Subject: New inspection ROV, 20 a year

Hello,

We inspect ship hulls and harbour steelwork. We need a tethered inspection-class underwater ROV that gauges plate thickness with the ship afloat. It must hold still at any attitude, nose up or on its side, and in a current of 0.8 m/s from ahead or abeam. Working depth is 300 m in sea water.

It carries our thickness gauge and probe (M12 x 1 nose), an imaging sonar of 2.4 kg, a camera with laser pointer, two lamps, a scanning sonar with a clear view all round, and a corrosion reference cell of 20 x 60 mm. Sonar and camera must tilt 20° up and 20° down, and their mount must take another 2.5 kg (weighed in air). The probe must sit square on plate up to 12° out of true and give way by 15 mm. Pilots will push it on with 300 N, and heave upward with 245 N while it grips.

Our surface unit supplies 400 V DC, 3 kW at most, through an 11 mm tether with a strength member and a data pair. A dead vehicle is hauled in by that tether: allow 2,400 N. On deck it hangs from one hook, which must bear four times its weight. If power fails it should drift up, not sink.

Ready to dive it must fit our van rack: 1,300 mm long, 700 wide, 700 high, and weigh no more than 70 kg. Crews must be able to change a thruster on deck with hand tools.

We can pay a works cost of about €38,000 each, without our instruments. Your workshop machines and welds; at this volume there is no money for moulds, and you have one welder.

Regards,
Head of Subsea Inspection

# The design

**What the brief loads**

Sea pressure at 300 m is 3 MPa. The cage sees 2,511 N at the hook (4 x 64 kg x 9.81) and 2,400 N at the tether. The probe sees 300 N of push and 245 N across.

**Design decisions**

1. **Eight thrusters, to hold any attitude.** Four level and two upright thrusters leave pitch or roll uncontrolled. Six slanted ones could control all six motions, but with no spare: one failed motor would cost a motion. I use four level thrusters, toed 30°, and four slanted 45° through the float. Momentum theory gives (2 x 1,025 x 0.0080 x 200²)^⅓ = 87 N for 200 W in the water; I count on 80 N.

2. **A steel tube cage, to carry hook and tether.** The stern post spans 375 mm and takes the tether 240 mm up: 2,400 x 240 x 135 / 375 = 207 N·m. In 25 x 4 mm tube of 316 that is 172 MPa against a yield of 205. A 2 mm wall would see 269, so this post is thick. An HDPE frame at 25 MPa would need a post of about 20 x 50 mm, in the way of leads and wash. The two beams under the float are 25 x 3 mm box tube, for the hook's load, and the rest is 25 x 2 mm tube. All are drilled to flood and drain.

3. **The hook bypasses the foam.** The hoop's legs pass through the float into a 10 mm steel bridge over the electronics pod, and bolts through steel pillars take the load to two box beams. At the bridge's hoop hole, 1,256 N x 33 mm / 425 mm³ = 98 MPa.

4. **A routed foam float and deck.** A moulded shell needs a tool that 20 a year can't repay. Rigid closed-cell PVC foam is routed and painted. High foam and a low steel-plated deck put buoyancy about 18 mm above the centre of mass (estimate). Lying on its side then takes 64 x 9.81 x 0.018 = 11 N·m. The upright share of the slanted thrusters alone gives 4 x 57 x 0.137 = 31 N·m; nose up, 2 x 57 x (0.094 + 0.215) = 35.

5. **One pod on the centre line.** Two shorter pods would double the caps and seals. An aluminium tube of 130 x 6 mm, 470 long, holds all boards. Hoop stress is 3 x 130 / 12 = 33 MPa. Even as an endless tube it collapses only near 2 x 69,000 / 0.89 x (6/130)³ = 15 MPa. Two aluminium rails and soft pads lead the converters' heat into its wall.

6. **One thruster, built eight times.** A frameless motor (1.05 N·m at 3,000 rpm) drives the propeller directly, so there is no gearbox. The rear 608 bearing takes 151 N of sea pressure, 120 of preload and 80 of thrust: 351 N. Each can sits on rubber in a steel cradle under two band clamps and has its own plug. An upper thruster draws out upward: its nozzle is 117 mm, the duct 128.

7. **A worm for the tilt, which holds without power.** Sonar, camera and an added payload centred with the sonar need at most about 3.6 N·m in air: 4.9 kg x 9.81 x 0.068 m, plus 0.3. A plain gear motor would need a brake. A single-start worm of module 2, 26 mm across, has a lead angle of 4.4° and locks itself. With a bronze sector, five teeth of a 26-tooth wheel, it is rated at 5 N·m. Its motor sits in a ninth thruster can, which saves another housing design. A pin in a pocket stops the instruments at 24° up and 22° down.

8. **A sprung probe that swivels.** The stem slides 20 mm against a spring of 1.9 N/mm, compressed 18 mm at rest, so contact force is 34 to 72 N. Beyond that a 12 mm cross pin stops it and takes the 300 N. A spherical bearing gives 15°. Three 6 mm rods carry it, welded at both ends. Under 245 N each sees 82 N x 36.5 mm / 21.2 mm³ = 141 MPa in bending, plus 16 axially: 157 against 205. The 300 N push adds 4.

9. **Leads that can't be crossed between supplies.** Fifteen wet-mate sockets in the pod's rear cap come in four kinds that don't mate with each other: tether, thruster, instrument and tilt. The tether's pull ends at a steel eye; a slack lead runs on to the termination. Leads are tied to posts and rails.

10. **Steel and aluminium kept apart.** Acetal stands, saddles and clamps and rubber liners separate them where they can. Zinc anodes guard cage, cans, pod and probe arm.

**Making, at 20 a year**

- Cage: 316 tube, bent or sawn and notched, TIG welded in one jig, so the single welder works in one place. Tabs and brackets are laser cut.
- Float and deck: routed on both faces, so pockets have cutter-radius corners.
- Cans, noses, caps, shafts: turned; a nose's bearing seat, spigot and thread are cut in one chucking.
- Nozzles, scanning sonar's base: turned from acetal tube. Propellers: printed in tough resin, four of each hand.
- Clamps, saddles, gear case: milled from acetal plate or block.
- Bought: motors, bearings, seals, O-rings, connectors, converters, sensors, anodes, band clamps, tether grip, screws.

**Assembly and service**

1. Weld and polish the cage; bolt the built-up deck beneath it, and clamp the probe's arm tube, the reference rod's tube and the tether termination on it.
2. Build the electronics on the rear cap, slide the tube over, close and vacuum test.
3. Hang pod and tilt drive from the beams by studs from below. Both come down with the float in place, and the tilt drive without the pod.
4. Bolt on the float with hoop and scanning sonar.
5. Lower the upper thrusters into their ducts, set in the lower ones, and draw the bands shut.
6. Fit the probe holder, the rod's tip with its cell, lamps, leads and tether grip; trim in a tank.

**Check against the brief**

- Any attitude: met on paper (decision 4); to be tested.
- Current of 0.8 m/s: drag is about 137 N ahead and 150 abeam (drag coefficient 1.2). The level thrusters alone give up to 277 and 160 N, and the slanted ones add to that. To be tested with the tether's drag.
- 300 m: the pod's tube met by calculation; caps, foam, seals and the whole to be pressure tested.
- Rack: met. About 1,123 mm from probe to bend restrictor, 627 wide over the ties, 674 high over the scanning sonar.
- 70 kg: estimated at 64; to be weighed.
- Tilt of 20° each way: met, 24° and 22°.
- Scanning sonar's clear view: met at level and above. Right on the float, the hoop and the upper nozzles, which rise 38 mm, would cast shadows. An acetal base therefore lifts its head to 624 mm, over the hoop's 620; only more than 6° below level does the hoop's crown still show ahead. Guard wires would cast shadows too, so it dives without a guard, which bares the head to knocks. To be asked of the buyer: will that shadow and the bare head do, or must the hoop fold and the head get a guard? On deck and in the van a padded hood from the kit (not in the model yet) covers it, at most 20 mm thick on top, as the rack leaves 26 mm.
- Added 2.5 kg: torque met if its centre lies within 120 mm of the bar's axis. For buoyancy the steel deck plates come off, which allows about 1.0 kg of weight in water; a denser payload needs foam of its own.
- Probe, 12° and 15 mm: met, 15° and 20 mm.
- Probe loads: rods met for a static load; fatigue at their welds is to be worked out. At 80 N each, the level thrusters push with 277 N and the slanted ones heave with 226, but then also push 23 N astern, so 300 and 245 together are missed, by at least 46 and 19 N; what they do reach is to be tested. Nor can the slanted ones hold their heave while the foot grips: it swivels about 0.6 m ahead of them, so 226 N x 0.6 m = 136 N·m would tip the vehicle about it, against 11 from its weight. Question to the buyer: is the heave a short tug, and would these forces do, or shall we work out larger nozzles and ducts, at the cost of foam? A heave that must be held needs another thruster layout. The stem's M8 joint sees 245 N x 83 mm = 20 N·m and relies on the nut's preload. Even at yield in the thread's relief (29.5 mm² x 205 MPa = 6.0 kN) that keeps the 14 mm shoulder shut only to 14 N·m, so the stem needs stronger steel, or a larger thread and shoulder; then to be tested.
- Tether haul: for a straight pull, met in the stern post (172 MPa) and in the lower rear rail (at most 864 N x 600 mm / 4 / 770 mm³ = 168). The upper rear rail takes 1,536 N and relies on the beams to share it, as alone it could see 299 MPa; that and a slanted pull are to be worked out before release, then tested.
- Hook: met by calculation in the bridge, not yet shown in the beams and the hoop. The beams see 94 to 189 MPa at their bolt holes, depending on how firmly the rails hold their ends, against 205. That takes their 3 mm wall, and welds round their sleeves as deep as that wall: the section modulus at the holes is 1,067 mm³. A 2 mm wall would have 847, and see up to 238 MPa. At the 70 kg limit the 189 would become 207, so the rails' hold must be calculated before release. The thicker wall costs 0.7 kg of steel; 3 mm more foam all round the float, about 0.2 kg, and the light base of the scanning sonar make up for it in the water. If its legs can draw together, the hoop's crown sees up to 2,511 N x 59 mm / π / 98 mm³ = 480 MPa in bending: it needs thicker bar, or steel that yields above that. Beams, top rails and the hoop's crown need a proof test, as crews work beside the hanging vehicle.
- Drifts up: to be tested. There is only about 0.3 kg of lift, chosen so that the thrusters needn't fight it; each vehicle is trimmed in a tank. In water of 1,020 kg/m³ instead of 1,025 that lift is gone, so the trim must suit the site.
- 400 V, 3 kW: rests on the controller, which must hold the eight thrusters to 2,700 W together; to be tested.
- Thruster change: two bands, one plug and the lead's cable ties, hand tools only; time to be tested.
- €38,000: not costed; that must be done before release. No moulds, one can design used nine times, and routed foam serve it.
- Known weakness: the bearings are hardened but not stainless, so they are renewed if a can floods.

The model that follows still has the small nozzles, and the hoop and stem that need strengthening. They hold up its release; the nozzles also wait for the buyer's answer.

design.py (build123d, millimetres) builds the pieces and their assembly, and ends with product, the parts list, where each made piece names the folder of its shop programs. Its other words: bodies: what moves as one, the first standing still; joins: how the copies of a body hold; joints: a tree, each at 0 in the pose drawn; holds_by: the pair that keeps a setting, or hand, or load; stops: copies that meet at the end of a range; couples: gears, screws, belts and cables; springs: their two ends; cables: drawn only; order: each copy with the way it comes from, and how far; show: about six seconds of the product at work; yearly: how many are made in a year; spec: the ratings, loads, sizes and flows of such a product; drives: what moves each axis; tools: tool points with their payload; balances: it walks, flies, swims or balances. Part 1 of 5:

FILE: design.py
"""Eight-thruster inspection ROV with an ultrasonic thickness probe. The nose points to -y."""

from math import acos, atan, atan2, cos, degrees, hypot, pi, radians, sin, sqrt, tan

from build123d import *


# ---- Cage: polished 316 tube, TIG welded, free flooding
TUBE_D, TUBE_WALL = 25, 2
HALF_WIDTH, NOSE_Y, STERN_Y, BEVEL = 300, -341, 332, 17  # centre line of the rails in plan
FRONT_R, REAR_R = 75, 50
SPLICE_Y = 100  # butt weld between front and rear rail
LOW_Z, MID_Z, TOP_Z = 60, 330, 435
POST_YS = (-178, 262)
NOTCH_BACK = 5  # a notched tube ends this far from the centre of the tube that it meets
DRAIN_D, RAIL_DRAIN, POST_DRAIN = 4, 20, 13  # holes through both walls beside each weld let the air out in the sea, and the water on deck
NOSE_VENT, STERN_VENT = 55, 35  # the same in the middle of the bent rails, for a vehicle that is pitched
BEAM_X, BEAM_WALL, BEAM_R, BEAM_DRAIN_YS = 92, 3, 4, (-275, 270)  # two box beams under the float, which carry the hook's load
BEAM_SLEEVE_D, BOSS_THREAD = 14, 15  # welded through the beams, so that bolts clamp solid steel
TAB_L, TAB_W, TAB_T, TAB_HOLE = 36, 26, 3, 24
SIDE_TAB_YS, STERN_TAB_X, NOSE_TAB_X = (-140, 55), 70, 55
STERN_POST_WALL, TOW_Z = 4, 300  # takes the tether's pull on the centre line, level with the centre of mass
TOW_T, TOW_ROOT, TOW_W, TOW_L, TOW_HOLES = 8, 70, 26, 54, (20, 42)
GRIP_FORK, GRIP_D, GRIP_ZS, GRIP_LEAD_Z, RESTRICTOR_L, TETHER_D = 20, 32, (8, 62, 104), 78, 80, 11
ZINC_D, ZINC_T, ZINC_Z = 45, 20, 100  # two anodes protect the cage and all that is bolted to it
SHOULDER_Y = NOSE_Y + HALF_WIDTH * tan(radians(BEVEL))
BEAM_FRONT_Y = NOSE_Y + BEAM_X * tan(radians(BEVEL))
BEAM_UNDER = TOP_Z - TUBE_D / 2

# ---- Float: routed closed-cell foam, painted
FLOAT_Z, FLOAT_TOP, FLOAT_GROW = TOP_Z + TUBE_D / 2, 541, 9
FLOAT_REAR_R, FLOAT_EDGE_TOP, FLOAT_EDGE_LOW = 30, 10, 8
FLOAT_RELIEF, FLOAT_INSET = 2.5, 16  # the float lies on the beams, and its rim leaves room for cable ties over the rail
VENT_GROOVE = (228, 24, 11)  # across the beams' flooding holes, into the bay
DUCT_D, DUCT_EDGE = 128, 4
BAY_YS, BAY_SADDLE_Y, BAY_TOP = (-304, 304), -200, 494  # room for the pod
BAY_STEPS = ((142, 25, 458, 470), (104, 11, 480, BAY_TOP))  # width, corner radius, and ceiling over the pod's nose and over the saddles: it leaves the foam high up and forward
COVER_Y, SCAN_Y, LID_T = -266, 258, 3
COVER_D, COVER_EYE, COVER_PCD, COVER_TURN, COVER_WELL = 100, 12, 82, 10, 56
SCAN_BASE_D, SCAN_PCD, SCAN_WELL, SCAN_EYE, SCAN_SCREWS = 110, 97, 76, 56.5, 66
SCAN_RISE, SCAN_FOOT, SCAN_NECK = 80, 8, 82  # the scanner looks over the hoop, and the upper thrusters draw out past its base
BAY_VENT_D, BAY_VENT_L, BAY_VENT_X, BAY_VENT_Z = 10, 55, 20, 525  # the bay's air leaves astern from the top of the scanner's well
FLOAT_BOLT_YS, SLEEVE_D, DIMPLE_D, DIMPLE_DEEP = (-232, 296), 16, 32, 14
DIMPLE_Y = 80  # seat for an optional beacon
PLATE_L, PLATE_T, PLATE_YS, PLATE_PITCH, PLATE_GAP = 192, 8, (-86, 186), 164, 2
FLOAT_PLATE_H, FLOAT_PLATE_Z, DECK_PLATE_H, DECK_PLATE_Z = 44, 486, 24, 26
FLOAT_RECESS_R = 16
INSERT_D, INSERT_L, BOND = 12, 14, 0.2  # bonded M5 inserts
HOOP_D, HOOP_R, HOOP_Y, HOOP_FOOT, HOOP_BEND_Z, HOOP_THREAD = 10, 59, -12, 467, 556, 85
BRIDGE_L, BRIDGE_W, BRIDGE_T, BRIDGE_Z, PILLAR_D = 212, 36, 10, 484, 20  # carries the hoop over the pod
HOOP_SLEEVE_HOLE = 20  # steel sleeves take the clamping of the hoop's nuts through the foam

# ---- Deck: the same foam
SOLE_T, DECK_Z, DECK_TOP, DECK_GROW, DECK_INSET, DECK_EDGE = 3, 12, 60, 4, 14, 3
LEDGE_Z = 46  # leaves room for cable ties under the rail
SOLE_D, FEET = 40, [(0, -314, 0), (-262, -232, -53.5), (262, -232, 53.5), (-268, 300, -135), (268, 300, 135)]  # x, y, and the corner's bearing
FOOT_R, FOOT_OUT, FOOT_CORNER = 50, 28, 6  # each foot is a lobe that follows its corner
TROUGH_W, TROUGH_YS, RECESS_DEEP, RECESS_R = 490, (82, 152), 20, 12
SCOOP_AT, SCOOP_W, SCOOP_L, SCOOP_SLOPE = (222, 30), 104, 150, 9  # under the wash of the front thrusters
BUSH_D, BUSH_FLANGE, BUSH_LIP, BUSH_TAP, BUSH_HOLLOW, BUSH_HOLLOW_L = 12, 24, 3, 19, 9, 24  # M6 bushes through the deck
BUMPER, BUMPER_T, BUMPER_Z, BUMPER_SINK = 28, 8, 28, 3
BALLAST_AT, BALLAST_D, BALLAST_T, BALLASTS = (122, 276), 80, 4, 2  # discs that level it in the sea; one moved to the front stud tips it 4 degrees
BALLAST_OFF = 28  # a disc's hole is off centre, so that on the front stud it lies inboard of the rail
TRIM_STUDS, SPARE_SADDLE_AT = [(-14, 60), (132, -272), BALLAST_AT], (252, -96)
PILOT_D, PILOT_DEEP, PILOTS = 7, 12, [(-104, -172), (-26, -300), (-26, 230)]  # start holes for other tools' bushes
INLINE_AT, INLINE_D, INLINE_L = (186, -249), 26, 54  # the spare socket
CLIP_T, CLIP_W, CLIP_Z, CLIP_REACH = 1.3, 12, 14, 22  # a P-clip keeps it out of the thruster beside it

# ---- Thruster: z runs from the nozzle's outlet to the tail
NOZZLE_BORE, NOZZLE_LIP, NOZZLE_D, NOZZLE_L = 104, 110, 117, 58
STRUT_Z, STRUT_D, STRUTS, STUD_L, STRUT_TAP, TOMMY_D = 48, 6, 4, 5, 8, 2
CAN_D, CAN_Z, CAN_END, SEAM_T = 51, 76, 211, 1.5
NOSE_Z, NOSE_D, NOSE_COLLAR, NOSE_END, ADAPTER_Z = 42, 44, 54, 96, 78
NOSE_THREAD, NOSE_THREAD_ZS, NOSE_SEAL_D, NOSE_RING_Z = 48, (78, 84), 45.2, 90.5
TAIL_THREAD, TAIL_THREAD_ZS, TAIL_SEAL_D, TAIL_RING_Z = 44, (222, 228), 47.2, 215
FINE, RELIEF = 1, 2  # pitch of the fine threads, and the width of their reliefs
CORD, GLAND_W, GLAND_DEEP, SPIGOT_PLAY = 2, 2.7, 1.6, 0.1  # O-rings, squeezed by a fifth
DOME_Z, TIP_D, TIP_Z, CAN_BORE, TAIL_ROOM = 225.5, 8, 262, 38, 30
PORT_Z, PORT_FLAT, PORT_SPOT, PORT_THREAD, BOOT_THREAD = 199, 23.5, 20, 10, 9.5
NECK_D, NECK_ZS = 27, (190, 208)  # the wall is left thick for the port's thread
ANODE_D, ANODE_L, ANODE_R, ANODE_Z, ANODE_SPOT = 6, 15, 13, 244, 8
SPANNER_D, SPANNER_DEEP, SPANNER_RISE = 4, 3, 27  # two holes in the tail's dome, for a pin spanner
SHAFT_D, SHAFT_Z, PIN_D, PIN_Z, PIN_L, WORM_PIN_L = 8, 12, 3, 36, 24, 14
BEARING_D, BEARING_SLIP = 22, 0.02  # both outer rings slide in their seats, so that the rotor draws out and the shaft can grow
BEARING_W, BEARING_Z, BEARING_LIP = 7, 165, 16  # the rear bearing, a 608, stands on a shoulder and takes thrust and sea pressure
FRONT_BORE, FRONT_W, FRONT_SEAT, WAVE_H, WAVE_T, WAVE_PRESS = 10, 6, 53.5, 1.5, 0.6, 0.3  # the front one, a 6900, is sprung, and passes over the seal's track untouched
SEAL_W, SEAL_END, BACKUP_BORE, BACKUP_END, BACKUP_RELIEF = 9, 51.5, 9, 53, 17  # a wall backs the seal's lips against the sea
STATOR_D, STATOR_BORE, STACK_ZS, WINDING_H = 44, 26, (102, 156), 4.5
ROTOR_D, ROTOR_BORE, ROTOR_ZS = 25.2, 12, (100, 158)
CARRIER_FACE, CARRIER_END, LEAD_HOLE_D, LEAD_HOLE_X, CORES_D = 164, 176, 7, -16, 5
PROP_D, HUB_D, HUB_ZS, HUB_SEAT, BLADES, BLADE_Z, PITCH = 101, 40, (3, 40), 7, 4, 23, 95
BLADE_ROWS = [(15, 20, 4.4, 0), (26, 25, 3.8, 0), (36, 33, 3.0, 2), (45, 36, 2.4, 6), (53, 28, 2.0, 12)]  # radius, chord, thickness, skew
STRUT_L = round(sqrt((NOZZLE_BORE / 2) ** 2 - (STRUT_D / 2) ** 2) - NOSE_D / 2, 2)
CRADLE_T, CRADLE_L, CRADLE_DROP, CRADLE_FLANK, CRADLE_SCREW, BAND_OFF = 1.5, 62, 29.5, 21, 7, 25
SEAT = CRADLE_DROP + CRADLE_T  # from a thruster's axis to what carries its cradle
LINER_T, LINER_W = 1, 12  # rubber strips part the aluminium can from its steel cradle
BAND_W, BAND_T = 9, 0.6
LOW_AXIS_Z, LOW_TOE, STANDS, STAND_ZS = 160, 30, ((182, -163), (198, 218)), (118, 108)  # the rear nozzles end inside the stern rails
STAND_D, STAND_FOOT, STAND_FOOT_T, STAND_BOLT, STAND_TAP = 28, 60, 6, 21.5, 17  # acetal, which makes no cell with the steel on it
LIMITER_D, LIMITER_HOLE, LIMITER_HEAD, LIMITER_LIP = 9, 9.1, 12, 1.5  # headed steel sleeves in its foot, and in the spare saddle, take the screws' preload down to the deck's bushes
UP_SLANT, UP_OUTLETS = 45, ((140, -94, 45), (133, 215, 120))  # x, y, and the tail's bearing from the nose
ARM_T, ARM_W, ARM_REACHES, ARM_FLANGE, ARM_SEAT = 6, 32, (137, 117), 32, 16  # brackets of the upper thrusters, front and rear
ARM_CORNER_Z = (FLOAT_TOP - BEAM_UNDER) / cos(radians(UP_SLANT)) - SEAT * tan(radians(UP_SLANT))

# ---- Electronics pod
POD_Y, POD_Z, POD_D, POD_WALL, POD_TUBE_L = -300, 411, 130, 6, 470
POD_BORE, POD_SEAT = 119, 28  # the ends are bored for the caps
MOUTH_D, MOUTH_L = 120.4, 9  # and wider at the screws, whose holes the O-rings pass untouched
CAP_D, CAP_T, CAP_SPIGOT, CAP_SCREW_Z, CAP_RING_ZS, CAP_SCREWS = 132, 10, 26, 6, (12, 19), 5
CAP_CORD, CAP_GLAND_W, CAP_GLAND_DEEP = 2.5, 3.4, 2
CAP_WALL, CAP_HOLLOW, CAP_TAP, FACE_HOLE_D, FACE_HOLE_X = 18, 84, 9, 5, 11  # the screws' holes are wet, and end 6 from the dry hollow
PRY_D, PRY_W, PULLER_TAP, REAR_PULLER_X = 124, 2, 10, 37  # a cap is drawn by two M5 holes, or levered at the groove under its flange
CONNECTORS = {  # four kinds, of which none mates with another: thread, hexagon, the sleeve's bore and outside, the plug's length
    "tilt": (10, 14, 9.5, 15, 34),
    "instrument": (10, 14, 12, 15, 34),
    "thruster": (12, 16, 15, 18, 38),
    "tether": (14, 19, 17, 20, 42),
}
TILT_KEY = (12.8, 2.5)  # across the tilt socket's two ribs: an instrument's plug stops at them, and the tilt's plug is too small for any other socket
OUTER_PCD, INNER_PCD = 101, 46  # two staggered rings leave 12 for a finger round every sleeve
PORTS = {  # connector, pitch circle, angle from +x toward the top
    "upper front left": ("thruster", OUTER_PCD, 162), "upper front right": ("thruster", OUTER_PCD, 18),
    "upper rear left": ("thruster", OUTER_PCD, 126), "upper rear right": ("thruster", OUTER_PCD, 54),
    "lower front left": ("thruster", OUTER_PCD, 198), "lower front right": ("thruster", OUTER_PCD, 342),
    "lower rear left": ("thruster", OUTER_PCD, 234), "lower rear right": ("thruster", OUTER_PCD, 306),
    "tether": ("tether", OUTER_PCD, 270), "scanner": ("instrument", OUTER_PCD, 90),
    "camera": ("instrument", INNER_PCD, 0), "lamps": ("instrument", INNER_PCD, 72), "gauge": ("instrument", INNER_PCD, 144),
    "sonar": ("instrument", INNER_PCD, 216), "tilt": ("tilt", INNER_PCD, 288),
}
PORT_TAP, PORT_WAY, POD_ANODE, CAP_SCREW_TURN = 12, 8, (-11, -34), 36
TRAY_T, TRAY_W, TRAY_L, TRAY_DROP, LUG_W, LUG_H, LUG_HOLE, LUG_BACK = 3, 104, 384, 9, 14, 20, 14.5, 9
WIRE_ROOM = 22  # the rear lugs are this much longer, so that wires cross from the ports to either side of the tray
WIRE_X = 54.2  # the feeds and signal leads pass between the tray's edge and the tube
BULKHEAD_T, BULKHEAD_EYE = 5, 44
SENSOR_PORT, SENSOR_SOCKET_L, SENSOR_PLUG_L = (0, -33), 10, 7  # in the bulkhead, for the lead of the front cap
LEAK_W, LEAK_T, LEAK_SCREW_R, LEAK_TIP_R, LEAK_TAP = 7, 3, 46, 58.3, 7  # a leak probe on the tube's floor at each end
LEAK_TURN = 10  # the rear one stands beside the tether's way, and its tips are wet before water rises to that
COMPASS_AT, COMPASS_W, COMPASS_T, COMPASS_SCREW, COMPASS_TAP = (0, 27), 22, 6, 15, 7  # in the front cap, away from the heavy currents
SINK_X, SINK_Y, SINK_L, SINK_H, SINK_SIDE = 40, -115, 120, 32, 0.3  # two heat rails lead from the tray into the tube
PAD_T, PAD_SQUEEZE, PAD_SHORT = 2.5, 0.6, 2  # soft pads on their flanks take up the drawn tube's scatter of 0.4 a side
SINK_SCREWS = [(45.5, y) for y in (-40, 0, 40)]
STANDOFF_D, STANDOFF_L, BOARD_T = 4.2, 10, 1.6
DRIVER_SIZE, DRIVER_YS = (100, 172), (-89, 89)
DRIVER_HOLES = [(x, y) for x in (-46, 46) for y in (-81, 0, 81)]
CHANNEL_YS, CHANNEL_PLUG_Y, MOTOR_PLUG_X, HALL_PLUG_X = (-64, -29, 29, 64), 2, 33, -46
POWER_PLUG, POWER_PITCH, SIGNAL_PLUG = (32, 0), 7.2, (-30, 0)
CONTROL_PLUGS = [(x, y) for y in (-38, -13, 13, 38) for x in (-30, 30)] + [(x, y) for y in (48, -48) for x in (-12, 12)]
STRUCTURE_PLUG, LEAK_PLUG = (38, -13), (-38, -26)
CONTROL_SIZE, CONTROL_Y = (88, 110), 122
CONTROL_HOLES = [(x, y) for x in (-39, 39) for y in (-50, 50)]
UNITS = {  # name: width, length, height, places on the tray's underside
    "Bus converter": (36, 111, 10, [(-20, -118), (20, -118)]),
    "Instrument converter": (37, 70, 13, [(-22, 5)]),
    "Telemetry unit": (40, 90, 20, [(22, 5)]),
}
UNIT_LUG, UNIT_LUG_T = 8, 3
EARTH_AT, EARTH_T, EARTH_REACH = (-11, -34), 0.8, 14  # the tether's earth is bonded to the rear cap; screw seats are left bare of anodising
SADDLE_T, SADDLE_YS, SADDLE_R, SADDLE_EAR, SADDLE_GAP, EAR_T = 14, (-166, -120, 110), 77, 104, 1, 15  # the first carries the tilt unit, which comes off without the pod
POD_L = POD_TUBE_L + 2 * CAP_T

BAR_Y, BAR_Z, BAR_L, BAR_DRAIN, TILT = -197, 321, 510, 30, 5
BAR_D, BAR_PLAY, BAR_KEY_D = 24.9, 0.1, 5.1  # cage tube, ground to run in the gear case's cheeks
TILT_RANGE = [-29, 17]  # the wheel's pin meets the yoke's pocket, before an instrument meets the pod or a thruster's lead
MODULE, TEETH, WORM_D, BACKLASH = 2, 26, 26, 0.12
ADDENDUM, TIP_ROOM, SECTOR_TEETH = 1.6, 0.4, 5  # stub teeth; the wheel is a throated sector, as a whole one would meet the pod
WORM_ZS, WORM_HUB, WORM_END = (6, 30), 15, 40
WHEEL_W, WHEEL_TIP, WHEEL_RING, WHEEL_FILLET, WHEEL_HUB, WHEEL_PLAY = 14, 57, 34, 5.4, 32, 0.1
RUN, TUBE_SLIP, BAR_SLIP = 0.3, 0.2, 0.05
WHEEL_PIN_D, WHEEL_PIN_X, WHEEL_PIN_L, WHEEL_PIN_REACH, STOP_R, STOP_DEEP = 6, 11.5, 50, 31, 3.4, 7.5
CHEEK_X, CHEEK_T, CHEEK_NOSE, CHEEK_SCREW = 18, 12, 24, 16.5  # the cheeks are the gear case's side walls
CASE_TOP, CASE_HIP, CASE_R, CASE_WALL, CASE_CORNER = 23.5, 30, 19, 3, 5.4
DOWEL_D, DOWEL_L, DOWEL_DROP, DOWEL_HOLE = 4, 12, 24.5, 7.5  # two dowels in each face of the case set the centre distance, and the yoke's bore in line
GREASE_DROP, NOSE_GAP = 22, 0.2  # waterproof grease goes in at the yoke's plug until it shows at this slit, which also lets the sea's pressure in
ANGLE_T, ANGLE_R, ANGLE_BORE, MAGNET_D, ANGLE_SCREWS = 8, 20, 33, 32, [(19.5, -8), (19.5, 8)]  # an absolute sensor on the left cheek reads the bar itself
YOKE_T, YOKE_BORE, SHAFT_PROUD = 10, 8.1, 1  # the yoke slides along the worm's shaft as the acetal warms and swells
TONGUE_W, TONGUE_DROP, PINCH_DROP, SLIT = 60, 42, 33, 3
COUPLING_D, COUPLING_ZS, SET_SCREW_Z, ADAPTER_T = 16, (62, 77), 71, 6
THRUST_D, THRUST_T, ADAPTER_FLOOR, ADAPTER_EYE = 18, 1, 3, 9  # the coupling is locked home on a greased washer, which leads the worm's push into the adapter's floor
MOTOR_D, MOTOR_GEAR, MOTOR_CAN, MOTOR_BOSS, MOTOR_PCD, MOTOR_SHAFT = 36, 33, 70, 22, 28, 20
CLAMP_T, CLAMP_R, CLAMP_TOP, CLAMP_SCREW_Z, CLAMP_TONGUE, CLAMP_TONGUE_T, CLAMP_HOLES = 28, 20, 34, 23, 75, 12, (48, 66)
SONAR_X, SONAR_DROP, SONAR_FACE, SONAR_NECK = -73, 61, 142, 80
CAMERA_X, CAMERA_DROP, CAMERA_FACE, CAMERA_BODY = 98, 47, 100, 52
SONAR_CUFF, SONAR_BAND_Z, CAMERA_COLLAR, CAMERA_BAND_Z = 88, 29, 68, 40  # a band holds the sonar's boot, and one the camera's hood
COIL_AT, COIL_SIZE, COIL_CORE, COIL_TURNS, COIL_TIES = (-112, -233, 355), (43, 27), 4.2, 6, (1, 4, 5)  # the probe's spare lead
GAUGE_X, GAUGE_D, GAUGE_L, GAUGE_END, GAUGE_DROOP = -198, 54, 128, 24, 4
POINTER_X, POINTER_D, POINTER_DIP, POINTER_CLAMP_T, POINTER_CLAMP_R, POINTER_NOSE, POINTER_HOLE = 42, 22, 16, 16, 18, 22.5, 31
LEAD = pi * MODULE
WHEEL_D = MODULE * TEETH
CENTRES = (WHEEL_D + WORM_D) / 2
SECTOR_TURN = -sum(TILT_RANGE) / 2  # its middle tooth is in mesh at mid-range
WORM_Z = BAR_Z - CENTRES
CHEEK_BACK = SADDLE_YS[0] - SADDLE_T / 2 - BAR_Y
WORM_MID = NOSE_Z - NOSE_GAP - CHEEK_BACK
WORM_SHAFT_Z = WORM_MID - CHEEK_NOSE - YOKE_T - SHAFT_PROUD

# ---- Probe arm: z is the distance ahead of the vehicle's origin
PROBE_X, PROBE_Z, STROKE, SWIVEL = -3, 105, 20, 15
ARM_D, ARM_WALL, ARM_BORE, ARM_ZS, ARM_SLIT_L, ARM_BAND_ZS = 45, 3, 39.5, (70, 330), 48, (292, 322)
ARM_ANODE_Z = 79  # an anode of its own guards the tube under its steel bands
HOUSING_D, HOUSING_ZS, HOUSING_BORE, HOUSING_FLOOR = 48, (285, 408), 24, 310
CONE_THREAD, CONE_PITCH, CONE_THREAD_Z, CONE_ZS, CONE_TIP, FLUTES, FLUTE_D, FLUTE_DEEP = 32, 1.5, 394, (422, 438), 30, 14, 10, 1.2
STEM_D, STEM_HEAD_ZS, STEM_END, STEM_STUD, CROSS_D, CROSS_L, CROSS_Z = 14, (354, 382), 492, 17, 12, 80, 368
STEM_THREAD = 8
CROSS_SLIP, KEY_WAY = 0.03, 5  # the pin slides in, and a set screw locks it through a hole under the housing
SPRING_D, SPRING_WIRE, SPRING_COILS, SPRING_FREE = 20, 1.8, 8, 62
DISC_D, DISC_T, RING_Z, RING_D, RING_T = 40, 5, 570, 40, 10
ROD_D, ROD_PCD, RODS, ROD_TURN, ROD_SEAT, ROD_SLIP = 6, 30, 3, 70, 1, 0.1  # welded at both ends, they take a side load from any way as one frame
COAX_EYE, COAX_EYE_PCD, COAX_WAY = 8, 26, 5  # a flush grommet lines the eye
BALL_BORE, BALL_D, BALL_W, BALL_RACE, BALL_RACE_W, RACE_PRESS = 12, 18, 10, 22, 7, 0.02  # spherical plain bearing
RETURN_D, RETURN_WIRE, RETURN_COILS, RETURN_FREE, RETURN_L = 21.6, 1.2, 3, 18, 10.5  # squares the foot
SHOE_D, SHOE_T, SHOE_HUB, GRIPS, GRIP_PCD, PROBE_D, PROBE_BACK = 50, 4, 14.2, 10, 42, 14, 16
SHOE_WELL, SHOE_WELL_DEEP = 19, 1
MEMBRANE_T, MEMBRANE_LEAD, HOUSING_TIE_Z = 1.5, 0.1, 338  # the membrane meets the steel just before the grip studs do
RACE_Z = (RING_T - BALL_RACE_W) / 2
SHOE_Z = RING_Z + RING_T - RACE_Z + RETURN_L
WAND_X, WAND_Z, WAND_D, WAND_ZS, WAND_TIP_D, WAND_TIP_ZS, WAND_SOCKET = 70, 112, 22, (-30, 392), 25, (372, 546), 20
WAND_TAPER, WAND_EYE, WAND_SINK, WAND_END, CELL_D, CELL_L = 8, 10, 2, 8, 20, 60  # the tip is hollow, and holds the corrosion probe's reference cell
TERMINATION_Y, TERMINATION_Z, TERMINATION_D, TERMINATION_L = 188, 100, 34, 270
TERMINATION_NECK, TERMINATION_INLET = 30, (36, 35)  # it is necked under its clamps, and the tether's cores enter from the stern
BLOCKS = {  # split clamps on the deck: bore, height of its axis, thickness, half the screw pitch
    "Arm": (ARM_D, PROBE_Z - DECK_TOP, 20, 32.5),
    "Rod": (WAND_D, WAND_Z - DECK_TOP, 24, 20.5),
    "Tether": (TERMINATION_NECK, TERMINATION_Z - DECK_TOP, 16, 27),
}
BLOCK_GAP, BLOCK_EAR, BLOCK_WALL, BLOCK_RIM, BLOCK_TAP = 0.5, 12, 5.5, 6.5, 16
ARM_BLOCK_HOLE, ARM_BLOCK_HOLES = 6, [(-23, -19), (23, -19)]
SPARE_BORE, SPARE_W, SPARE_H, SPARE_T, SPARE_FLOOR = 34, 44, 18, 16, 6
ARM_BLOCK_YS, TETHER_BLOCK_X = (-250, -98), 68
ROD_BLOCK_YS = (-195, 10)

# ---- Lamps
LAMP_D, LAMP_HEAD, LAMP_NECK, LAMP_L, LAMP_PAD, LAMP_PIVOT = 72, 40, 36, 82, 20, 66
LAMP_TOE, LAMP_DIP, LAMP_Z, SPARE_LAMP_Z = 15, 8, 130, 280
BRACKET_T, BRACKET_W, BRACKET_H, BRACKET_FLAG, BRACKET_REACH, BRACKET_BAND = 5, 14, 60, 24, 25, 22
BUNDLE_D, BUNDLE_BEARING, TIE_W, TIE_T = 17, 55, 4.8, 1.2
POST_TIE_ZS, TOP_TIE_YS = ((368, 232, 195), (300, 235, 150)), (-70, -30, 70)
REAR_TIE_Y = 230
STERN_TIE_ZS = (160, 210)
SCREWS = {  # A4 stainless, set with thread lock where no lock nut is on them: standard, thread, length
    "Float bolt": ("ISO4762", 8, 120),
    "Bridge bolt": ("ISO4762", 8, 70),
    "Plate screw": ("ISO7380", 5, 20),
    "Lid screw": ("ISO7380", 5, 12),
    "Base screw": ("ISO7380", 5, 20),
    "Scanner screw": ("ISO7380", 4, 10),
    "Deck screw": ("ISO4762", 6, 20),
    "Block bolt": ("ISO4762", 6, 65),
    "Block screw": ("ISO4762", 6, 25),
    "Upper cradle screw": ("ISO7380", 4, 6),
    "Lower cradle screw": ("ISO7380", 4, 16),
    "Nozzle screw": ("ISO7380", 3, 12),
    "Propeller screw": ("ISO7380", 4, 12),
    "Cap screw": ("ISO7380", 4, 12),
    "Tray screw": ("ISO4762", 4, 12),
    "Bulkhead screw": ("ISO4762", 4, 8),
    "Board screw": ("ISO4762", 3, 6),
    "Unit screw": ("ISO4762", 3, 6),
    "Heat rail screw": ("ISO7380", 4, 10),
    "Earth screw": ("ISO4762", 4, 10),
    "Saddle stud": ("ROD", 6, 55),
    "Pinch screw": ("ISO4762", 5, 25),
    "Cheek screw": ("ISO4762", 4, 70),
    "Grease plug": ("ISO7380", 6, 8),
    "Coupling screw": ("ISO4026", 4, 6),
    "Adapter screw": ("ISO4762", 3, 12),
    "Clamp screw": ("ISO4762", 6, 40),
    "Instrument screw": ("ISO4762", 5, 20),
    "Pointer set screw": ("ISO4026", 5, 10),
    "Pointer screw": ("ISO7380", 4, 12),
    "Lamp screw": ("ISO7380", 6, 16),
    "Cross pin screw": ("ISO4026", 4, 5),
    "Angle sensor screw": ("ISO4762", 3, 16),
    "Compass screw": ("ISO4762", 3, 8),
    "Leak probe screw": ("ISO4762", 3, 8),
    "Tow bolt": ("ISO4762", 8, 35),
    "Anode bolt": ("ISO4762", 6, 55),
    "Clip screw": ("ISO7380", 5, 12),
    "Grip stud": ("ISO4026", 3, 5),
}
CLEAR = {3: 3.4, 4: 4.5, 5: 5.5, 6: 6.6, 8: 9, 10: 10.5}  # clearance holes
COARSE = {3: 0.5, 4: 0.7, 5: 0.8, 6: 1, 8: 1.25, 10: 1.5}
BASE = (Align.CENTER, Align.CENTER, Align.MIN)
HANG = (Align.CENTER, Align.CENTER, Align.MAX)


# ======== Sketch helpers
def outline(*corners, plane=Plane.XY):
    """A polygon. A corner (u, v, c) is chamfered by c, or rounded by -c where c is negative."""
    points, rounds = [], []
    for k, (u, v, *c) in enumerate(corners):
        here = Vector(u, v)
        if c and c[0] > 0:
            points += [here + (Vector(*corners[j % len(corners)][:2]) - here).normalized() * c[0] for j in (k - 1, k + 1)]
        else:
            points.append(here)
            rounds += [(here, -r) for r in c]
    with BuildSketch(plane, mode=Mode.PRIVATE) as sketch:
        with BuildLine():
            Polyline(*points, close=True)
        make_face()
        for here, r in rounds:
            fillet(sketch.vertices().sort_by_distance(here)[0], r)
    return sketch.sketch


def half_section(*corners):
    """The section of a turned piece, from corners (diameter, z) as for outline."""
    return outline(*[(d / 2, *rest) for d, *rest in corners], plane=Plane.XZ)


def gland(d, z, width, deep):
    """The corners of a groove in a diameter d, from z on."""
    return [(d, z), (d - 2 * deep, z), (d - 2 * deep, z + width), (d, z + width)]


def stud(d, z, length):
    """The corners of a threaded end with its relief, from its tip at z to its shoulder."""
    p = COARSE[d]
    root, back = d - 1.5 * p, z + length - 2.2 * p
    return [(0, z), (d, z, 0.7 * p), (d, back), (root, back), (root, z + length)]


def hole(place, d, deep, point=True):
    """A drilled hole that enters at place and runs along its -z."""
    tip = deep + point * d / 2 / tan(radians(59))
    return revolve(half_section((0, 0), (d, 0), (d, -deep), (0, -tip)), Axis.Z, mode=Mode.PRIVATE).moved(place)


def tapped(place, d, deep, pitch=None):
    """A blind thread, with its core drilled three pitches deeper."""
    p = pitch or COARSE[d]
    core, end = d - p, deep + 3 * p
    section = half_section((0, 0), (d, 0), (d, -deep), (core, -deep), (core, -end), (0, -end - core / 2 / tan(radians(59))))
    return revolve(section, Axis.Z, mode=Mode.PRIVATE).moved(place)


def frame(origin, z, x=None):
    return Location(Plane(origin=origin, z_dir=z, x_dir=x) if x is not None else Plane(origin=origin, z_dir=z))


def radial(r, z, count, start=45):
    """Places round the z axis, each with its own z pointing outward."""
    return [Rot(0, 0, start + k * 360 / count) * Pos(r, 0, z) * Rot(0, 90, 0) for k in range(count)]


def ring(d, count, start=0):
    return [(d / 2 * cos(radians(start + k * 360 / count)), d / 2 * sin(radians(start + k * 360 / count))) for k in range(count)]


def plan(grow, rear_r):
    """The rails' centre line, grown outward."""
    w, nose = HALF_WIDTH + grow, NOSE_Y - grow / cos(radians(BEVEL))
    shoulder, r = nose + w * tan(radians(BEVEL)), FRONT_R + grow
    return outline((0, nose, -r), (w, shoulder, -r), (w, STERN_Y + grow, -rear_r), (-w, STERN_Y + grow, -rear_r), (-w, shoulder, -r))


def heading(bearing, dip=0):
    """A direction by its bearing from the nose toward +x, and its dip."""
    return Vector(sin(radians(bearing)) * cos(radians(dip)), -cos(radians(bearing)) * cos(radians(dip)), -sin(radians(dip)))


# ======== Where things stand
SIDES, UP, DOWN, AHEAD, AFT = (-1, 1), Vector(0, 0, 1), Vector(0, 0, -1), Vector(0, -1, 0), Vector(0, 1, 0)
FLIP = Rot(180, 0, 0)
# Mounts have z along the thruster and +x toward its cradle: upper front, upper rear, lower front, lower rear, each left then right
UPPER = [frame((s * x, y, FLOAT_TOP), heading(s * b, UP_SLANT), -heading(s * b, UP_SLANT - 90)) for x, y, b in UP_OUTLETS for s in SIDES]
STAND_AT = [Pos(s * x, y, DECK_TOP) * Rot(0, 0, s * toe) for (x, y), toe in zip(STANDS, (-LOW_TOE, LOW_TOE)) for s in SIDES]
LOW_CRADLES = [p * frame((0, 0, LOW_AXIS_Z - DECK_TOP), AHEAD, DOWN) for p in STAND_AT]
LOWER = [c * Pos(0, 0, -STAND_ZS[k // 2]) for k, c in enumerate(LOW_CRADLES)]
THRUSTERS = UPPER + LOWER
LEAD_TURNS = [s * t for t in (75, 30, 20, 20) for s in SIDES] + [-60]  # each can is turned to suit its lead
RIGHT_HAND, LEFT_HAND = (0, 3, 5, 6), (1, 2, 4, 7)
CRADLES = [m * Pos(0, 0, ARM_CORNER_Z + ARM_SEAT) for m in UPPER] + LOW_CRADLES
TILT_DRIVE = frame((0, BAR_Y - WORM_MID, WORM_Z), AFT, DOWN)
DRIVES = THRUSTERS + [TILT_DRIVE]
CANS = [m * Rot(0, 0, t) for m, t in zip(DRIVES, LEAD_TURNS)]
TILT_MOTOR = TILT_DRIVE * Pos(0, 0, ADAPTER_Z + ADAPTER_T) * FLIP
POD = frame((0, POD_Y, POD_Z), AFT, (-1, 0, 0))  # its +y is up
REAR_CAP = POD * Pos(0, 0, POD_L) * Rot(0, 180, 0)  # its x and y are the vehicle's x and z
PORT_AT = {name: ring(pcd, 1, angle)[0] for name, (_, pcd, angle) in PORTS.items()}
TRAY = Pos(0, POD_Y + POD_L - CAP_T - CAP_SPIGOT - WIRE_ROOM - TRAY_L / 2, POD_Z - TRAY_DROP) * Rot(0, 0, 180)
BAR = Pos(0, BAR_Y, BAR_Z) * Rot(TILT, 0, 0)
ACROSS = frame((0, 0, 0), (1, 0, 0), AFT)  # pieces on the bar: their x aft, y up, z across
POINTER = BAR * Pos(POINTER_X, 0, 0) * Rot(POINTER_DIP, 0, 0)
PROBE = frame((PROBE_X, 0, PROBE_Z), AHEAD, (1, 0, 0))
WAND = frame((WAND_X, 0, WAND_Z), AHEAD, (1, 0, 0))
BLOCK_AT = {
    "Arm": [frame((PROBE_X, y, PROBE_Z), AHEAD, (1, 0, 0)) for y in ARM_BLOCK_YS],
    "Rod": [frame((WAND_X, y, WAND_Z), AHEAD, (1, 0, 0)) for y in ROD_BLOCK_YS],
    "Tether": [frame((s * TETHER_BLOCK_X, TERMINATION_Y, TERMINATION_Z), (1, 0, 0), AFT) for s in SIDES],
}
SPARE_SADDLE = Pos(*SPARE_SADDLE_AT, DECK_TOP) * Rot(0, 0, -60) * Rot(90, 0, 0)
INLINE = frame((*INLINE_AT, DECK_TOP + CLIP_T + INLINE_D / 2), heading(90 + BEVEL), heading(180 + BEVEL))  # its y is up
CLIP_SEAT = INLINE * Pos(CLIP_REACH, -CLIP_T - INLINE_D / 2, CLIP_Z) * Rot(-90, 0, 0)
TOW = frame((0, STERN_Y + TUBE_D / 2, TOW_Z), AFT, (1, 0, 0))  # its y is down
ZINC_TAB = frame((-TAB_T / 2, STERN_Y - TUBE_D / 2, ZINC_Z), (1, 0, 0), AHEAD)
TABS = [frame((s * HALF_WIDTH, y, DECK_TOP), UP, (-s, 0, 0)) for y in SIDE_TAB_YS for s in SIDES]
TABS += [frame((s * STERN_TAB_X, STERN_Y, DECK_TOP), UP, AHEAD) for s in SIDES]
TABS += [frame((s * NOSE_TAB_X, NOSE_Y + NOSE_TAB_X * tan(radians(BEVEL)), DECK_TOP), UP, -heading(s * BEVEL)) for s in SIDES]
TABS = [t * Pos(TUBE_D / 2, 0, 0) for t in TABS]
TAB_SCREWS = [t * Pos(TAB_HOLE, 0, TAB_T) for t in TABS]
STAND_SCREWS = [p * Pos(0, s * STAND_BOLT, STAND_FOOT_T + LIMITER_LIP) for p in STAND_AT for s in SIDES]
LIMITERS = STAND_SCREWS + [Pos(*SPARE_SADDLE_AT, DECK_TOP + SPARE_FLOOR + LIMITER_LIP)]
BLOCK_SCREWS = [p * Pos(s * BLOCKS[n][3], BLOCK_GAP + BLOCK_EAR, 0) * Rot(-90, 0, 0) for n, places in BLOCK_AT.items() for p in places for s in SIDES]
BUSHES = [(p.position.X, p.position.Y) for p in TAB_SCREWS + STAND_SCREWS] + [*TRIM_STUDS, SPARE_SADDLE_AT]
DECK_SLEEVES = [(p.position.X, p.position.Y) for p in BLOCK_SCREWS]
FLOAT_PLATES = [frame((s * (HALF_WIDTH + FLOAT_GROW - PLATE_T), y, FLOAT_PLATE_Z), (s, 0, 0), AFT) for s in SIDES for y in PLATE_YS]
DECK_PLATES = [frame((s * (HALF_WIDTH + DECK_GROW - PLATE_T), y, DECK_PLATE_Z), (s, 0, 0), AFT) for s in SIDES for y in PLATE_YS]
DECK_NOSE_Y = NOSE_Y + FRONT_R / cos(radians(BEVEL)) - FRONT_R - DECK_GROW
BUMPER_AT = frame((0, DECK_NOSE_Y + BUMPER_SINK, BUMPER_Z), AHEAD, (1, 0, 0))
LID_INSERTS = [Pos(x, COVER_Y + y, FLOAT_TOP) for x, y in ring(COVER_PCD, 4, COVER_TURN)] + [Pos(x, SCAN_Y + y, FLOAT_TOP) for x, y in ring(SCAN_PCD, 4)]
FLOAT_SIDE_INSERTS = [p * Pos(s * PLATE_PITCH / 2, 0, 0) for p in FLOAT_PLATES for s in SIDES]
DECK_INSERTS = [p * Pos(s * PLATE_PITCH / 2, 0, 0) for p in DECK_PLATES for s in SIDES] + [BUMPER_AT]
FLOAT_BOLTS = [(s * BEAM_X, y) for y in FLOAT_BOLT_YS for s in SIDES]
SADDLE_STUDS = [(s * BEAM_X, y) for y in SADDLE_YS for s in SIDES]
SCOOPS = [Pos(s * SCOOP_AT[0], SCOOP_AT[1], DECK_TOP - RECESS_DEEP) * Rot(0, 0, -s * LOW_TOE) * Rot(-SCOOP_SLOPE, 0, 0) * Pos(0, -SCOOP_L / 2) for s in SIDES]
# Lamp brackets: their x runs ahead, z inboard from the post
BRACKETS = [frame((s * HALF_WIDTH, POST_YS[0], z), heading(-s * (90 + LAMP_TOE)), heading(-s * LAMP_TOE)) for z in (LAMP_Z, SPARE_LAMP_Z) for s in SIDES]
LAMP_PIVOTS = [b * Pos(BRACKET_REACH, 0, TUBE_D / 2) for b in BRACKETS[:2]]
LAMPS = [frame((p * Pos(0, 0, BRACKET_T + LAMP_PAD)).position, heading(-s * LAMP_TOE, LAMP_DIP), heading(s * (90 - LAMP_TOE))) * Pos(0, 0, LAMP_PIVOT) for p, s in zip(LAMP_PIVOTS, SIDES)]
BUNDLES = {(s, k): frame((s * HALF_WIDTH, y, 0), UP, (-s * cos(radians(BUNDLE_BEARING)), way * sin(radians(BUNDLE_BEARING)), 0)) for s in SIDES for k, (y, way) in enumerate(zip(POST_YS, (1, -1)))}


# ======== Cage
def rail_path(corners, radius):
    with BuildLine(mode=Mode.PRIVATE) as path:
        FilletPolyline(*corners, radius=radius)
    return path.line


FRONT_RAIL = [(-HALF_WIDTH, SPLICE_Y), (-HALF_WIDTH, SHOULDER_Y), (0, NOSE_Y), (HALF_WIDTH, SHOULDER_Y), (HALF_WIDTH, SPLICE_Y)]
REAR_RAIL = [(HALF_WIDTH, SPLICE_Y), (HALF_WIDTH, STERN_Y), (-HALF_WIDTH, STERN_Y), (-HALF_WIDTH, SPLICE_Y)]
FRONT_VENTS = [(s * HALF_WIDTH, SPLICE_Y - RAIL_DRAIN) for s in SIDES] + [Vector(0, NOSE_Y) + heading(90 + BEVEL) * NOSE_VENT]
REAR_VENTS = [(s * HALF_WIDTH, SPLICE_Y + RAIL_DRAIN) for s in SIDES] + [(STERN_VENT, STERN_Y)]


def rail(corners, radius, vents):
    with BuildPart() as part:
        with BuildSketch(Plane(origin=(*corners[0], 0), z_dir=AFT)):
            Circle(TUBE_D / 2)
            Circle(TUBE_D / 2 - TUBE_WALL, mode=Mode.SUBTRACT)
        sweep(path=rail_path(corners, radius))
        with Locations(*vents):
            Cylinder(DRAIN_D / 2, 2 * TUBE_D, mode=Mode.SUBTRACT)
    return part.part


def make_front_rail():
    return rail(FRONT_RAIL, FRONT_R, FRONT_VENTS)


def make_rear_rail():
    return rail(REAR_RAIL, REAR_R, REAR_VENTS)


def notched_tube(span, wall=TUBE_WALL, upright=True):
    """Along x, between the centres of two tubes that run along z. A post is drilled across its ears, a level rail from crown to floor."""
    with BuildPart() as part:
        with BuildSketch(Plane.YZ):
            Circle(TUBE_D / 2)
            Circle(TUBE_D / 2 - wall, mode=Mode.SUBTRACT)
        extrude(amount=span / 2 - NOTCH_BACK, both=True)
        with GridLocations(span, 0, 2, 1):
            Cylinder(TUBE_D / 2, 2 * TUBE_D, mode=Mode.SUBTRACT)
        with GridLocations(span - 2 * (POST_DRAIN if upright else RAIL_DRAIN), 0, 2, 1):
            Cylinder(DRAIN_D / 2, 2 * TUBE_D, rotation=(90 if upright else 0, 0, 0), mode=Mode.SUBTRACT)
    return part.part


def make_post():
    return notched_tube(TOP_Z - LOW_Z)


def make_stern_post():
    return notched_tube(TOP_Z - LOW_Z, STERN_POST_WALL)


def make_tow_eye():
    """Its long edge is welded to the stern post."""
    root, w = TOW_ROOT / 2, TOW_W / 2
    with BuildPart() as part:
        extrude(outline((0, -root), (6, -root, -3), (TOW_L, -w, -8), (TOW_L, w, -8), (6, root, -3), (0, root)), TOW_T)
        with Locations(*[(x, 0, TOW_T) for x in TOW_HOLES]):
            Hole(CLEAR[8] / 2)
    return part.part


def make_side_rail():
    return notched_tube(POST_YS[1] - POST_YS[0], upright=False)


BEAM_HOLES = [(y, BEAM_SLEEVE_D) for y in (*FLOAT_BOLT_YS, HOOP_Y, *SADDLE_YS)] + [(y, DRAIN_D) for y in BEAM_DRAIN_YS]


def make_beam():
    """The right beam, along y; turned over, it is the left one."""
    with BuildPart() as part:
        with BuildSketch(Plane.XZ.offset(NOTCH_BACK - STERN_Y)):
            RectangleRounded(TUBE_D, TUBE_D, BEAM_R)
            RectangleRounded(TUBE_D - 2 * BEAM_WALL, TUBE_D - 2 * BEAM_WALL, BEAM_R - BEAM_WALL, mode=Mode.SUBTRACT)
        extrude(amount=STERN_Y - NOSE_Y)
        split(bisect_by=Plane(origin=(0, BEAM_FRONT_Y + NOTCH_BACK, 0), z_dir=-heading(BEVEL)))
        with Locations(frame((0, BEAM_FRONT_Y, 0), heading(90 + BEVEL)), frame((0, STERN_Y, 0), (1, 0, 0))):
            Cylinder(TUBE_D / 2, 3 * TUBE_D, mode=Mode.SUBTRACT)
        for y, d in BEAM_HOLES:
            with Locations((0, y)):
                Cylinder(d / 2, 2 * TUBE_D, mode=Mode.SUBTRACT)
    return part.part


def beam_sleeve_section(bore):
    d = BEAM_SLEEVE_D - 0.2
    return half_section((bore, 0), (d - 3, 0), (d, BEAM_WALL), (d, TUBE_D - BEAM_WALL), (d - 3, TUBE_D), (bore, TUBE_D))  # the welds fill the bevels, as deep as the beam's wall, and are dressed flush


def make_beam_sleeve():
    with BuildPart() as part:
        revolve(beam_sleeve_section(CLEAR[8]), Axis.Z)
    return part.part


def make_beam_boss():
    """Takes a saddle's stud from below, so that the pod comes down with the float in place."""
    with BuildPart() as part:
        revolve(beam_sleeve_section(0), Axis.Z)
        add(tapped(FLIP, 6, BOSS_THREAD + 2), mode=Mode.SUBTRACT)
    return part.part


def make_deck_tab():
    with BuildPart() as part:
        extrude(outline((0, -TAB_W / 2), (TAB_L, -TAB_W / 2, -8), (TAB_L, TAB_W / 2, -8), (0, TAB_W / 2)), TAB_T)
        with Locations((TAB_HOLE, 0, TAB_T)):
            Hole(CLEAR[6] / 2)
    return part.part


ARM_HOLES = [Rot(0, UP_SLANT, 0) * Pos(ARM_SEAT + s * CRADLE_SCREW, 0, 0) for s in SIDES]


def thruster_arm(reach):
    """Its top face lies on z = 0 and runs to -x; the flange slopes down toward +x."""
    c, s, inner = cos(radians(UP_SLANT)), sin(radians(UP_SLANT)), ARM_T * tan(radians(UP_SLANT / 2))
    tip, end = (ARM_FLANGE * c, -ARM_FLANGE * s), -reach
    with BuildPart() as part:
        side = outline((end, 0), (0, 0, -2 * ARM_T), tip, (tip[0] - ARM_T * s, tip[1] - ARM_T * c), (-inner, -ARM_T, -ARM_T), (end, -ARM_T), plane=Plane.XZ)
        extrude(side, ARM_W / 2, both=True)
        with Locations((end, 0, 0)):
            Cylinder(ARM_W / 2, ARM_T, align=HANG)
        with Locations(*ARM_HOLES):
            Cylinder(2, 3 * ARM_T, mode=Mode.SUBTRACT)  # M4
    return part.part


def make_front_thruster_arm():
    return thruster_arm(ARM_REACHES[0])


def make_thruster_arm():
    return thruster_arm(ARM_REACHES[1])


# ======== Float and what it carries
def plate_recesses(plates, height):
    """The tops of the plates' recesses, each with its x pointing outward and its floor at x = 0."""
    return [frame(p.position + UP * (height / 2 + PLATE_GAP), UP, Plane(p).z_dir) for p in plates]


def recess(corner):
    """A recess in plan, with ends of the cutter's radius."""
    with BuildSketch(mode=Mode.PRIVATE) as sketch:
        RectangleRounded(3 * corner, PLATE_L + 2 * PLATE_GAP + 2 * corner, corner, align=(Align.MIN, Align.CENTER))
    return sketch.sketch


DECK_RECESS_R = 10.5
BRIDGE_BAY = (BRIDGE_L + 12, BRIDGE_W + 8, 11)

BAY_VENT = frame((BAY_VENT_X, STERN_Y + FLOAT_GROW, BAY_VENT_Z), AFT)
BAYS = [((wide, BAY_YS[1] - front, r), (front + BAY_YS[1]) / 2, ceiling) for wide, r, *ceilings in BAY_STEPS for front, ceiling in zip((BAY_YS[0], BAY_SADDLE_Y), ceilings)]


def make_float():
    with BuildPart() as part:
        extrude(plan(FLOAT_GROW, FLOAT_REAR_R).moved(Pos(0, 0, FLOAT_TOP)), FLOAT_TOP - FLOAT_Z - FLOAT_RELIEF, dir=DOWN)
        fillet(part.edges().group_by(Axis.Z)[-1], FLOAT_EDGE_TOP)
        fillet(part.edges().group_by(Axis.Z)[0], FLOAT_EDGE_LOW)
        extrude(plan(-FLOAT_INSET, REAR_R - FLOAT_INSET).moved(Pos(0, 0, FLOAT_Z)), FLOAT_RELIEF, dir=UP)
        with BuildSketch(Plane.XY.offset(FLOAT_Z)), Locations(*[(0, y) for y in BEAM_DRAIN_YS]):
            RectangleRounded(*VENT_GROOVE)
        extrude(amount=FLOAT_RELIEF, mode=Mode.SUBTRACT)
        for size, y, ceiling in BAYS:
            with BuildSketch(Plane.XY.offset(ceiling)), Locations((0, y)):
                RectangleRounded(*size)
            extrude(amount=FLOAT_Z - ceiling, mode=Mode.SUBTRACT)
        with BuildSketch(Plane.XY.offset(BAY_TOP)), Locations((0, HOOP_Y)):
            RectangleRounded(*BRIDGE_BAY)
        extrude(amount=FLOAT_Z - BAY_TOP, mode=Mode.SUBTRACT)
        for place in plate_recesses(FLOAT_PLATES, FLOAT_PLATE_H):
            extrude(recess(FLOAT_RECESS_R).moved(place), FLOAT_PLATE_H + 2 * PLATE_GAP, dir=DOWN, mode=Mode.SUBTRACT)
        with Locations(*UPPER):
            Cylinder(DUCT_D / 2, 4 * DUCT_D, mode=Mode.SUBTRACT)
        fillet([edge for mouth in part.faces().filter_by(Plane.XY).sort_by(Axis.Z)[-1].inner_wires() for edge in mouth.edges()], DUCT_EDGE)
        with Locations((0, COVER_Y, FLOAT_TOP)):
            Hole(COVER_WELL / 2)
        with Locations((0, SCAN_Y, FLOAT_TOP)):
            Hole(SCAN_WELL / 2)
        with Locations(*[(x, y, FLOAT_TOP) for x, y in FLOAT_BOLTS]):
            CounterBoreHole((SLEEVE_D + 2 * BOND + 0.1) / 2, DIMPLE_D / 2, DIMPLE_DEEP)
        with Locations((0, DIMPLE_Y, FLOAT_TOP)):
            Hole(DIMPLE_D / 2, DIMPLE_DEEP)
        with Locations(*[(s * HOOP_R, HOOP_Y, FLOAT_TOP) for s in SIDES]):
            Hole(HOOP_SLEEVE_HOLE / 2)
        add([hole(p, INSERT_D + BOND, INSERT_L, False) for p in LID_INSERTS] + [hole(p, INSERT_D + BOND, INSERT_L) for p in FLOAT_SIDE_INSERTS], mode=Mode.SUBTRACT)
        add(hole(BAY_VENT, BAY_VENT_D, BAY_VENT_L), mode=Mode.SUBTRACT)
    return part.part


SLEEVE_L, SLEEVE_LIP = FLOAT_TOP - DIMPLE_DEEP - FLOAT_Z, 3


def make_float_sleeve():
    d, lip, top = SLEEVE_D + 0.3, DIMPLE_D - 4, SLEEVE_L + SLEEVE_LIP
    with BuildPart() as part:
        revolve(half_section((CLEAR[8], 0), (d, 0, 0.8), (d, SLEEVE_L), (lip, SLEEVE_L), (lip, top, 0.5), (CLEAR[8], top)), Axis.Z)
    return part.part


def make_insert():
    with BuildPart() as part:
        revolve(half_section((5, 0), (INSERT_D, 0, 0.3), *gland(INSERT_D, -6, -2, 1), (INSERT_D, -INSERT_L, 0.8), (5, -INSERT_L)), Axis.Z)  # M5; the groove keys the glue
    return part.part


def trim_plate(height):
    with BuildPart() as part:
        with BuildSketch():
            RectangleRounded(PLATE_L, height, 4)
            with GridLocations(PLATE_PITCH, 0, 2, 1):
                Circle(CLEAR[6] / 2, mode=Mode.SUBTRACT)
        extrude(amount=PLATE_T)
    return part.part


def make_float_plate():
    return trim_plate(FLOAT_PLATE_H)


def make_deck_plate():
    return trim_plate(DECK_PLATE_H)


def make_top_cover():
    with BuildPart() as part:
        with BuildSketch():
            Circle(COVER_D / 2)
            Circle(COVER_EYE / 2, mode=Mode.SUBTRACT)
            with PolarLocations(COVER_PCD / 2, 4, COVER_TURN):
                Circle(CLEAR[5] / 2, mode=Mode.SUBTRACT)
        extrude(amount=LID_T)
    return part.part


def make_scanner_base():
    """The scanner hangs under its top, and the air in it leaves by two holes below the scanner's flange."""
    top = SCAN_RISE + LID_T
    with BuildPart() as part:
        revolve(half_section((SCAN_WELL, 0), (SCAN_BASE_D, 0, 0.5), (SCAN_BASE_D, SCAN_FOOT, 1), (SCAN_NECK, SCAN_FOOT, -2), (SCAN_NECK, top, 1), (SCAN_EYE, top), (SCAN_EYE, SCAN_RISE), (SCAN_WELL, SCAN_RISE)), Axis.Z)
        add([hole(Pos(x, y, SCAN_FOOT), CLEAR[5], SCAN_FOOT) for x, y in ring(SCAN_PCD, 4)], mode=Mode.SUBTRACT)
        add([hole(Pos(x, y, top), CLEAR[4], LID_T) for x, y in ring(SCAN_SCREWS, 2, 90)], mode=Mode.SUBTRACT)
        add([hole(p, BAY_VENT_D, SCAN_NECK - SCAN_WELL) for p in radial(SCAN_NECK / 2, SCAN_RISE - 12, 2)], mode=Mode.SUBTRACT)
    return part.part


def arch(d, radius, leg):
    with BuildPart() as part:
        with BuildLine(Plane.XZ) as path:
            Line((-radius, 0), (-radius, leg))
            ThreePointArc((-radius, leg), (0, leg + radius), (radius, leg))
            Line((radius, leg), (radius, 0))
        with BuildSketch():
            with Locations((-radius, 0)):
                Circle(d / 2)
        sweep(path=path.line)
    return part.part


def make_lifting_hoop():
    return arch(HOOP_D, HOOP_R, HOOP_BEND_Z - HOOP_FOOT)  # cold-drawn bar, both legs M10


def make_lift_bridge():
    with BuildPart() as part:
        with BuildSketch():
            RectangleRounded(BRIDGE_L, BRIDGE_W, 8)
            with GridLocations(2 * HOOP_R, 0, 2, 1):
                Circle(CLEAR[10] / 2, mode=Mode.SUBTRACT)
            with GridLocations(2 * BEAM_X, 0, 2, 1):
                Circle(4, mode=Mode.SUBTRACT)  # M8
        extrude(amount=BRIDGE_T)
    return part.part


def pillar(bore, high):
    with BuildPart() as part:
        revolve(half_section((bore, 0), (PILLAR_D - 0.5, 0, 0.5), (PILLAR_D - 0.5, high, 0.5), (bore, high)), Axis.Z)
    return part.part


def make_bridge_pillar():
    return pillar(CLEAR[8], BRIDGE_Z - FLOAT_Z)


def make_hoop_sleeve():
    return pillar(CLEAR[10], FLOAT_TOP - BAY_TOP)


# ======== Deck and what it carries
def foot(x, y, bearing):
    with BuildSketch(mode=Mode.PRIVATE) as lobe:
        add(plan(0, FLOAT_REAR_R - DECK_GROW))
        with Locations(Pos(Vector(x, y) + heading(bearing) * FOOT_OUT) * Rot(0, 0, bearing - 90)):
            Circle(FOOT_R, mode=Mode.INTERSECT)
        fillet(lobe.vertices().sort_by_distance((x, y, 0))[-2:], FOOT_CORNER)
    return lobe.sketch
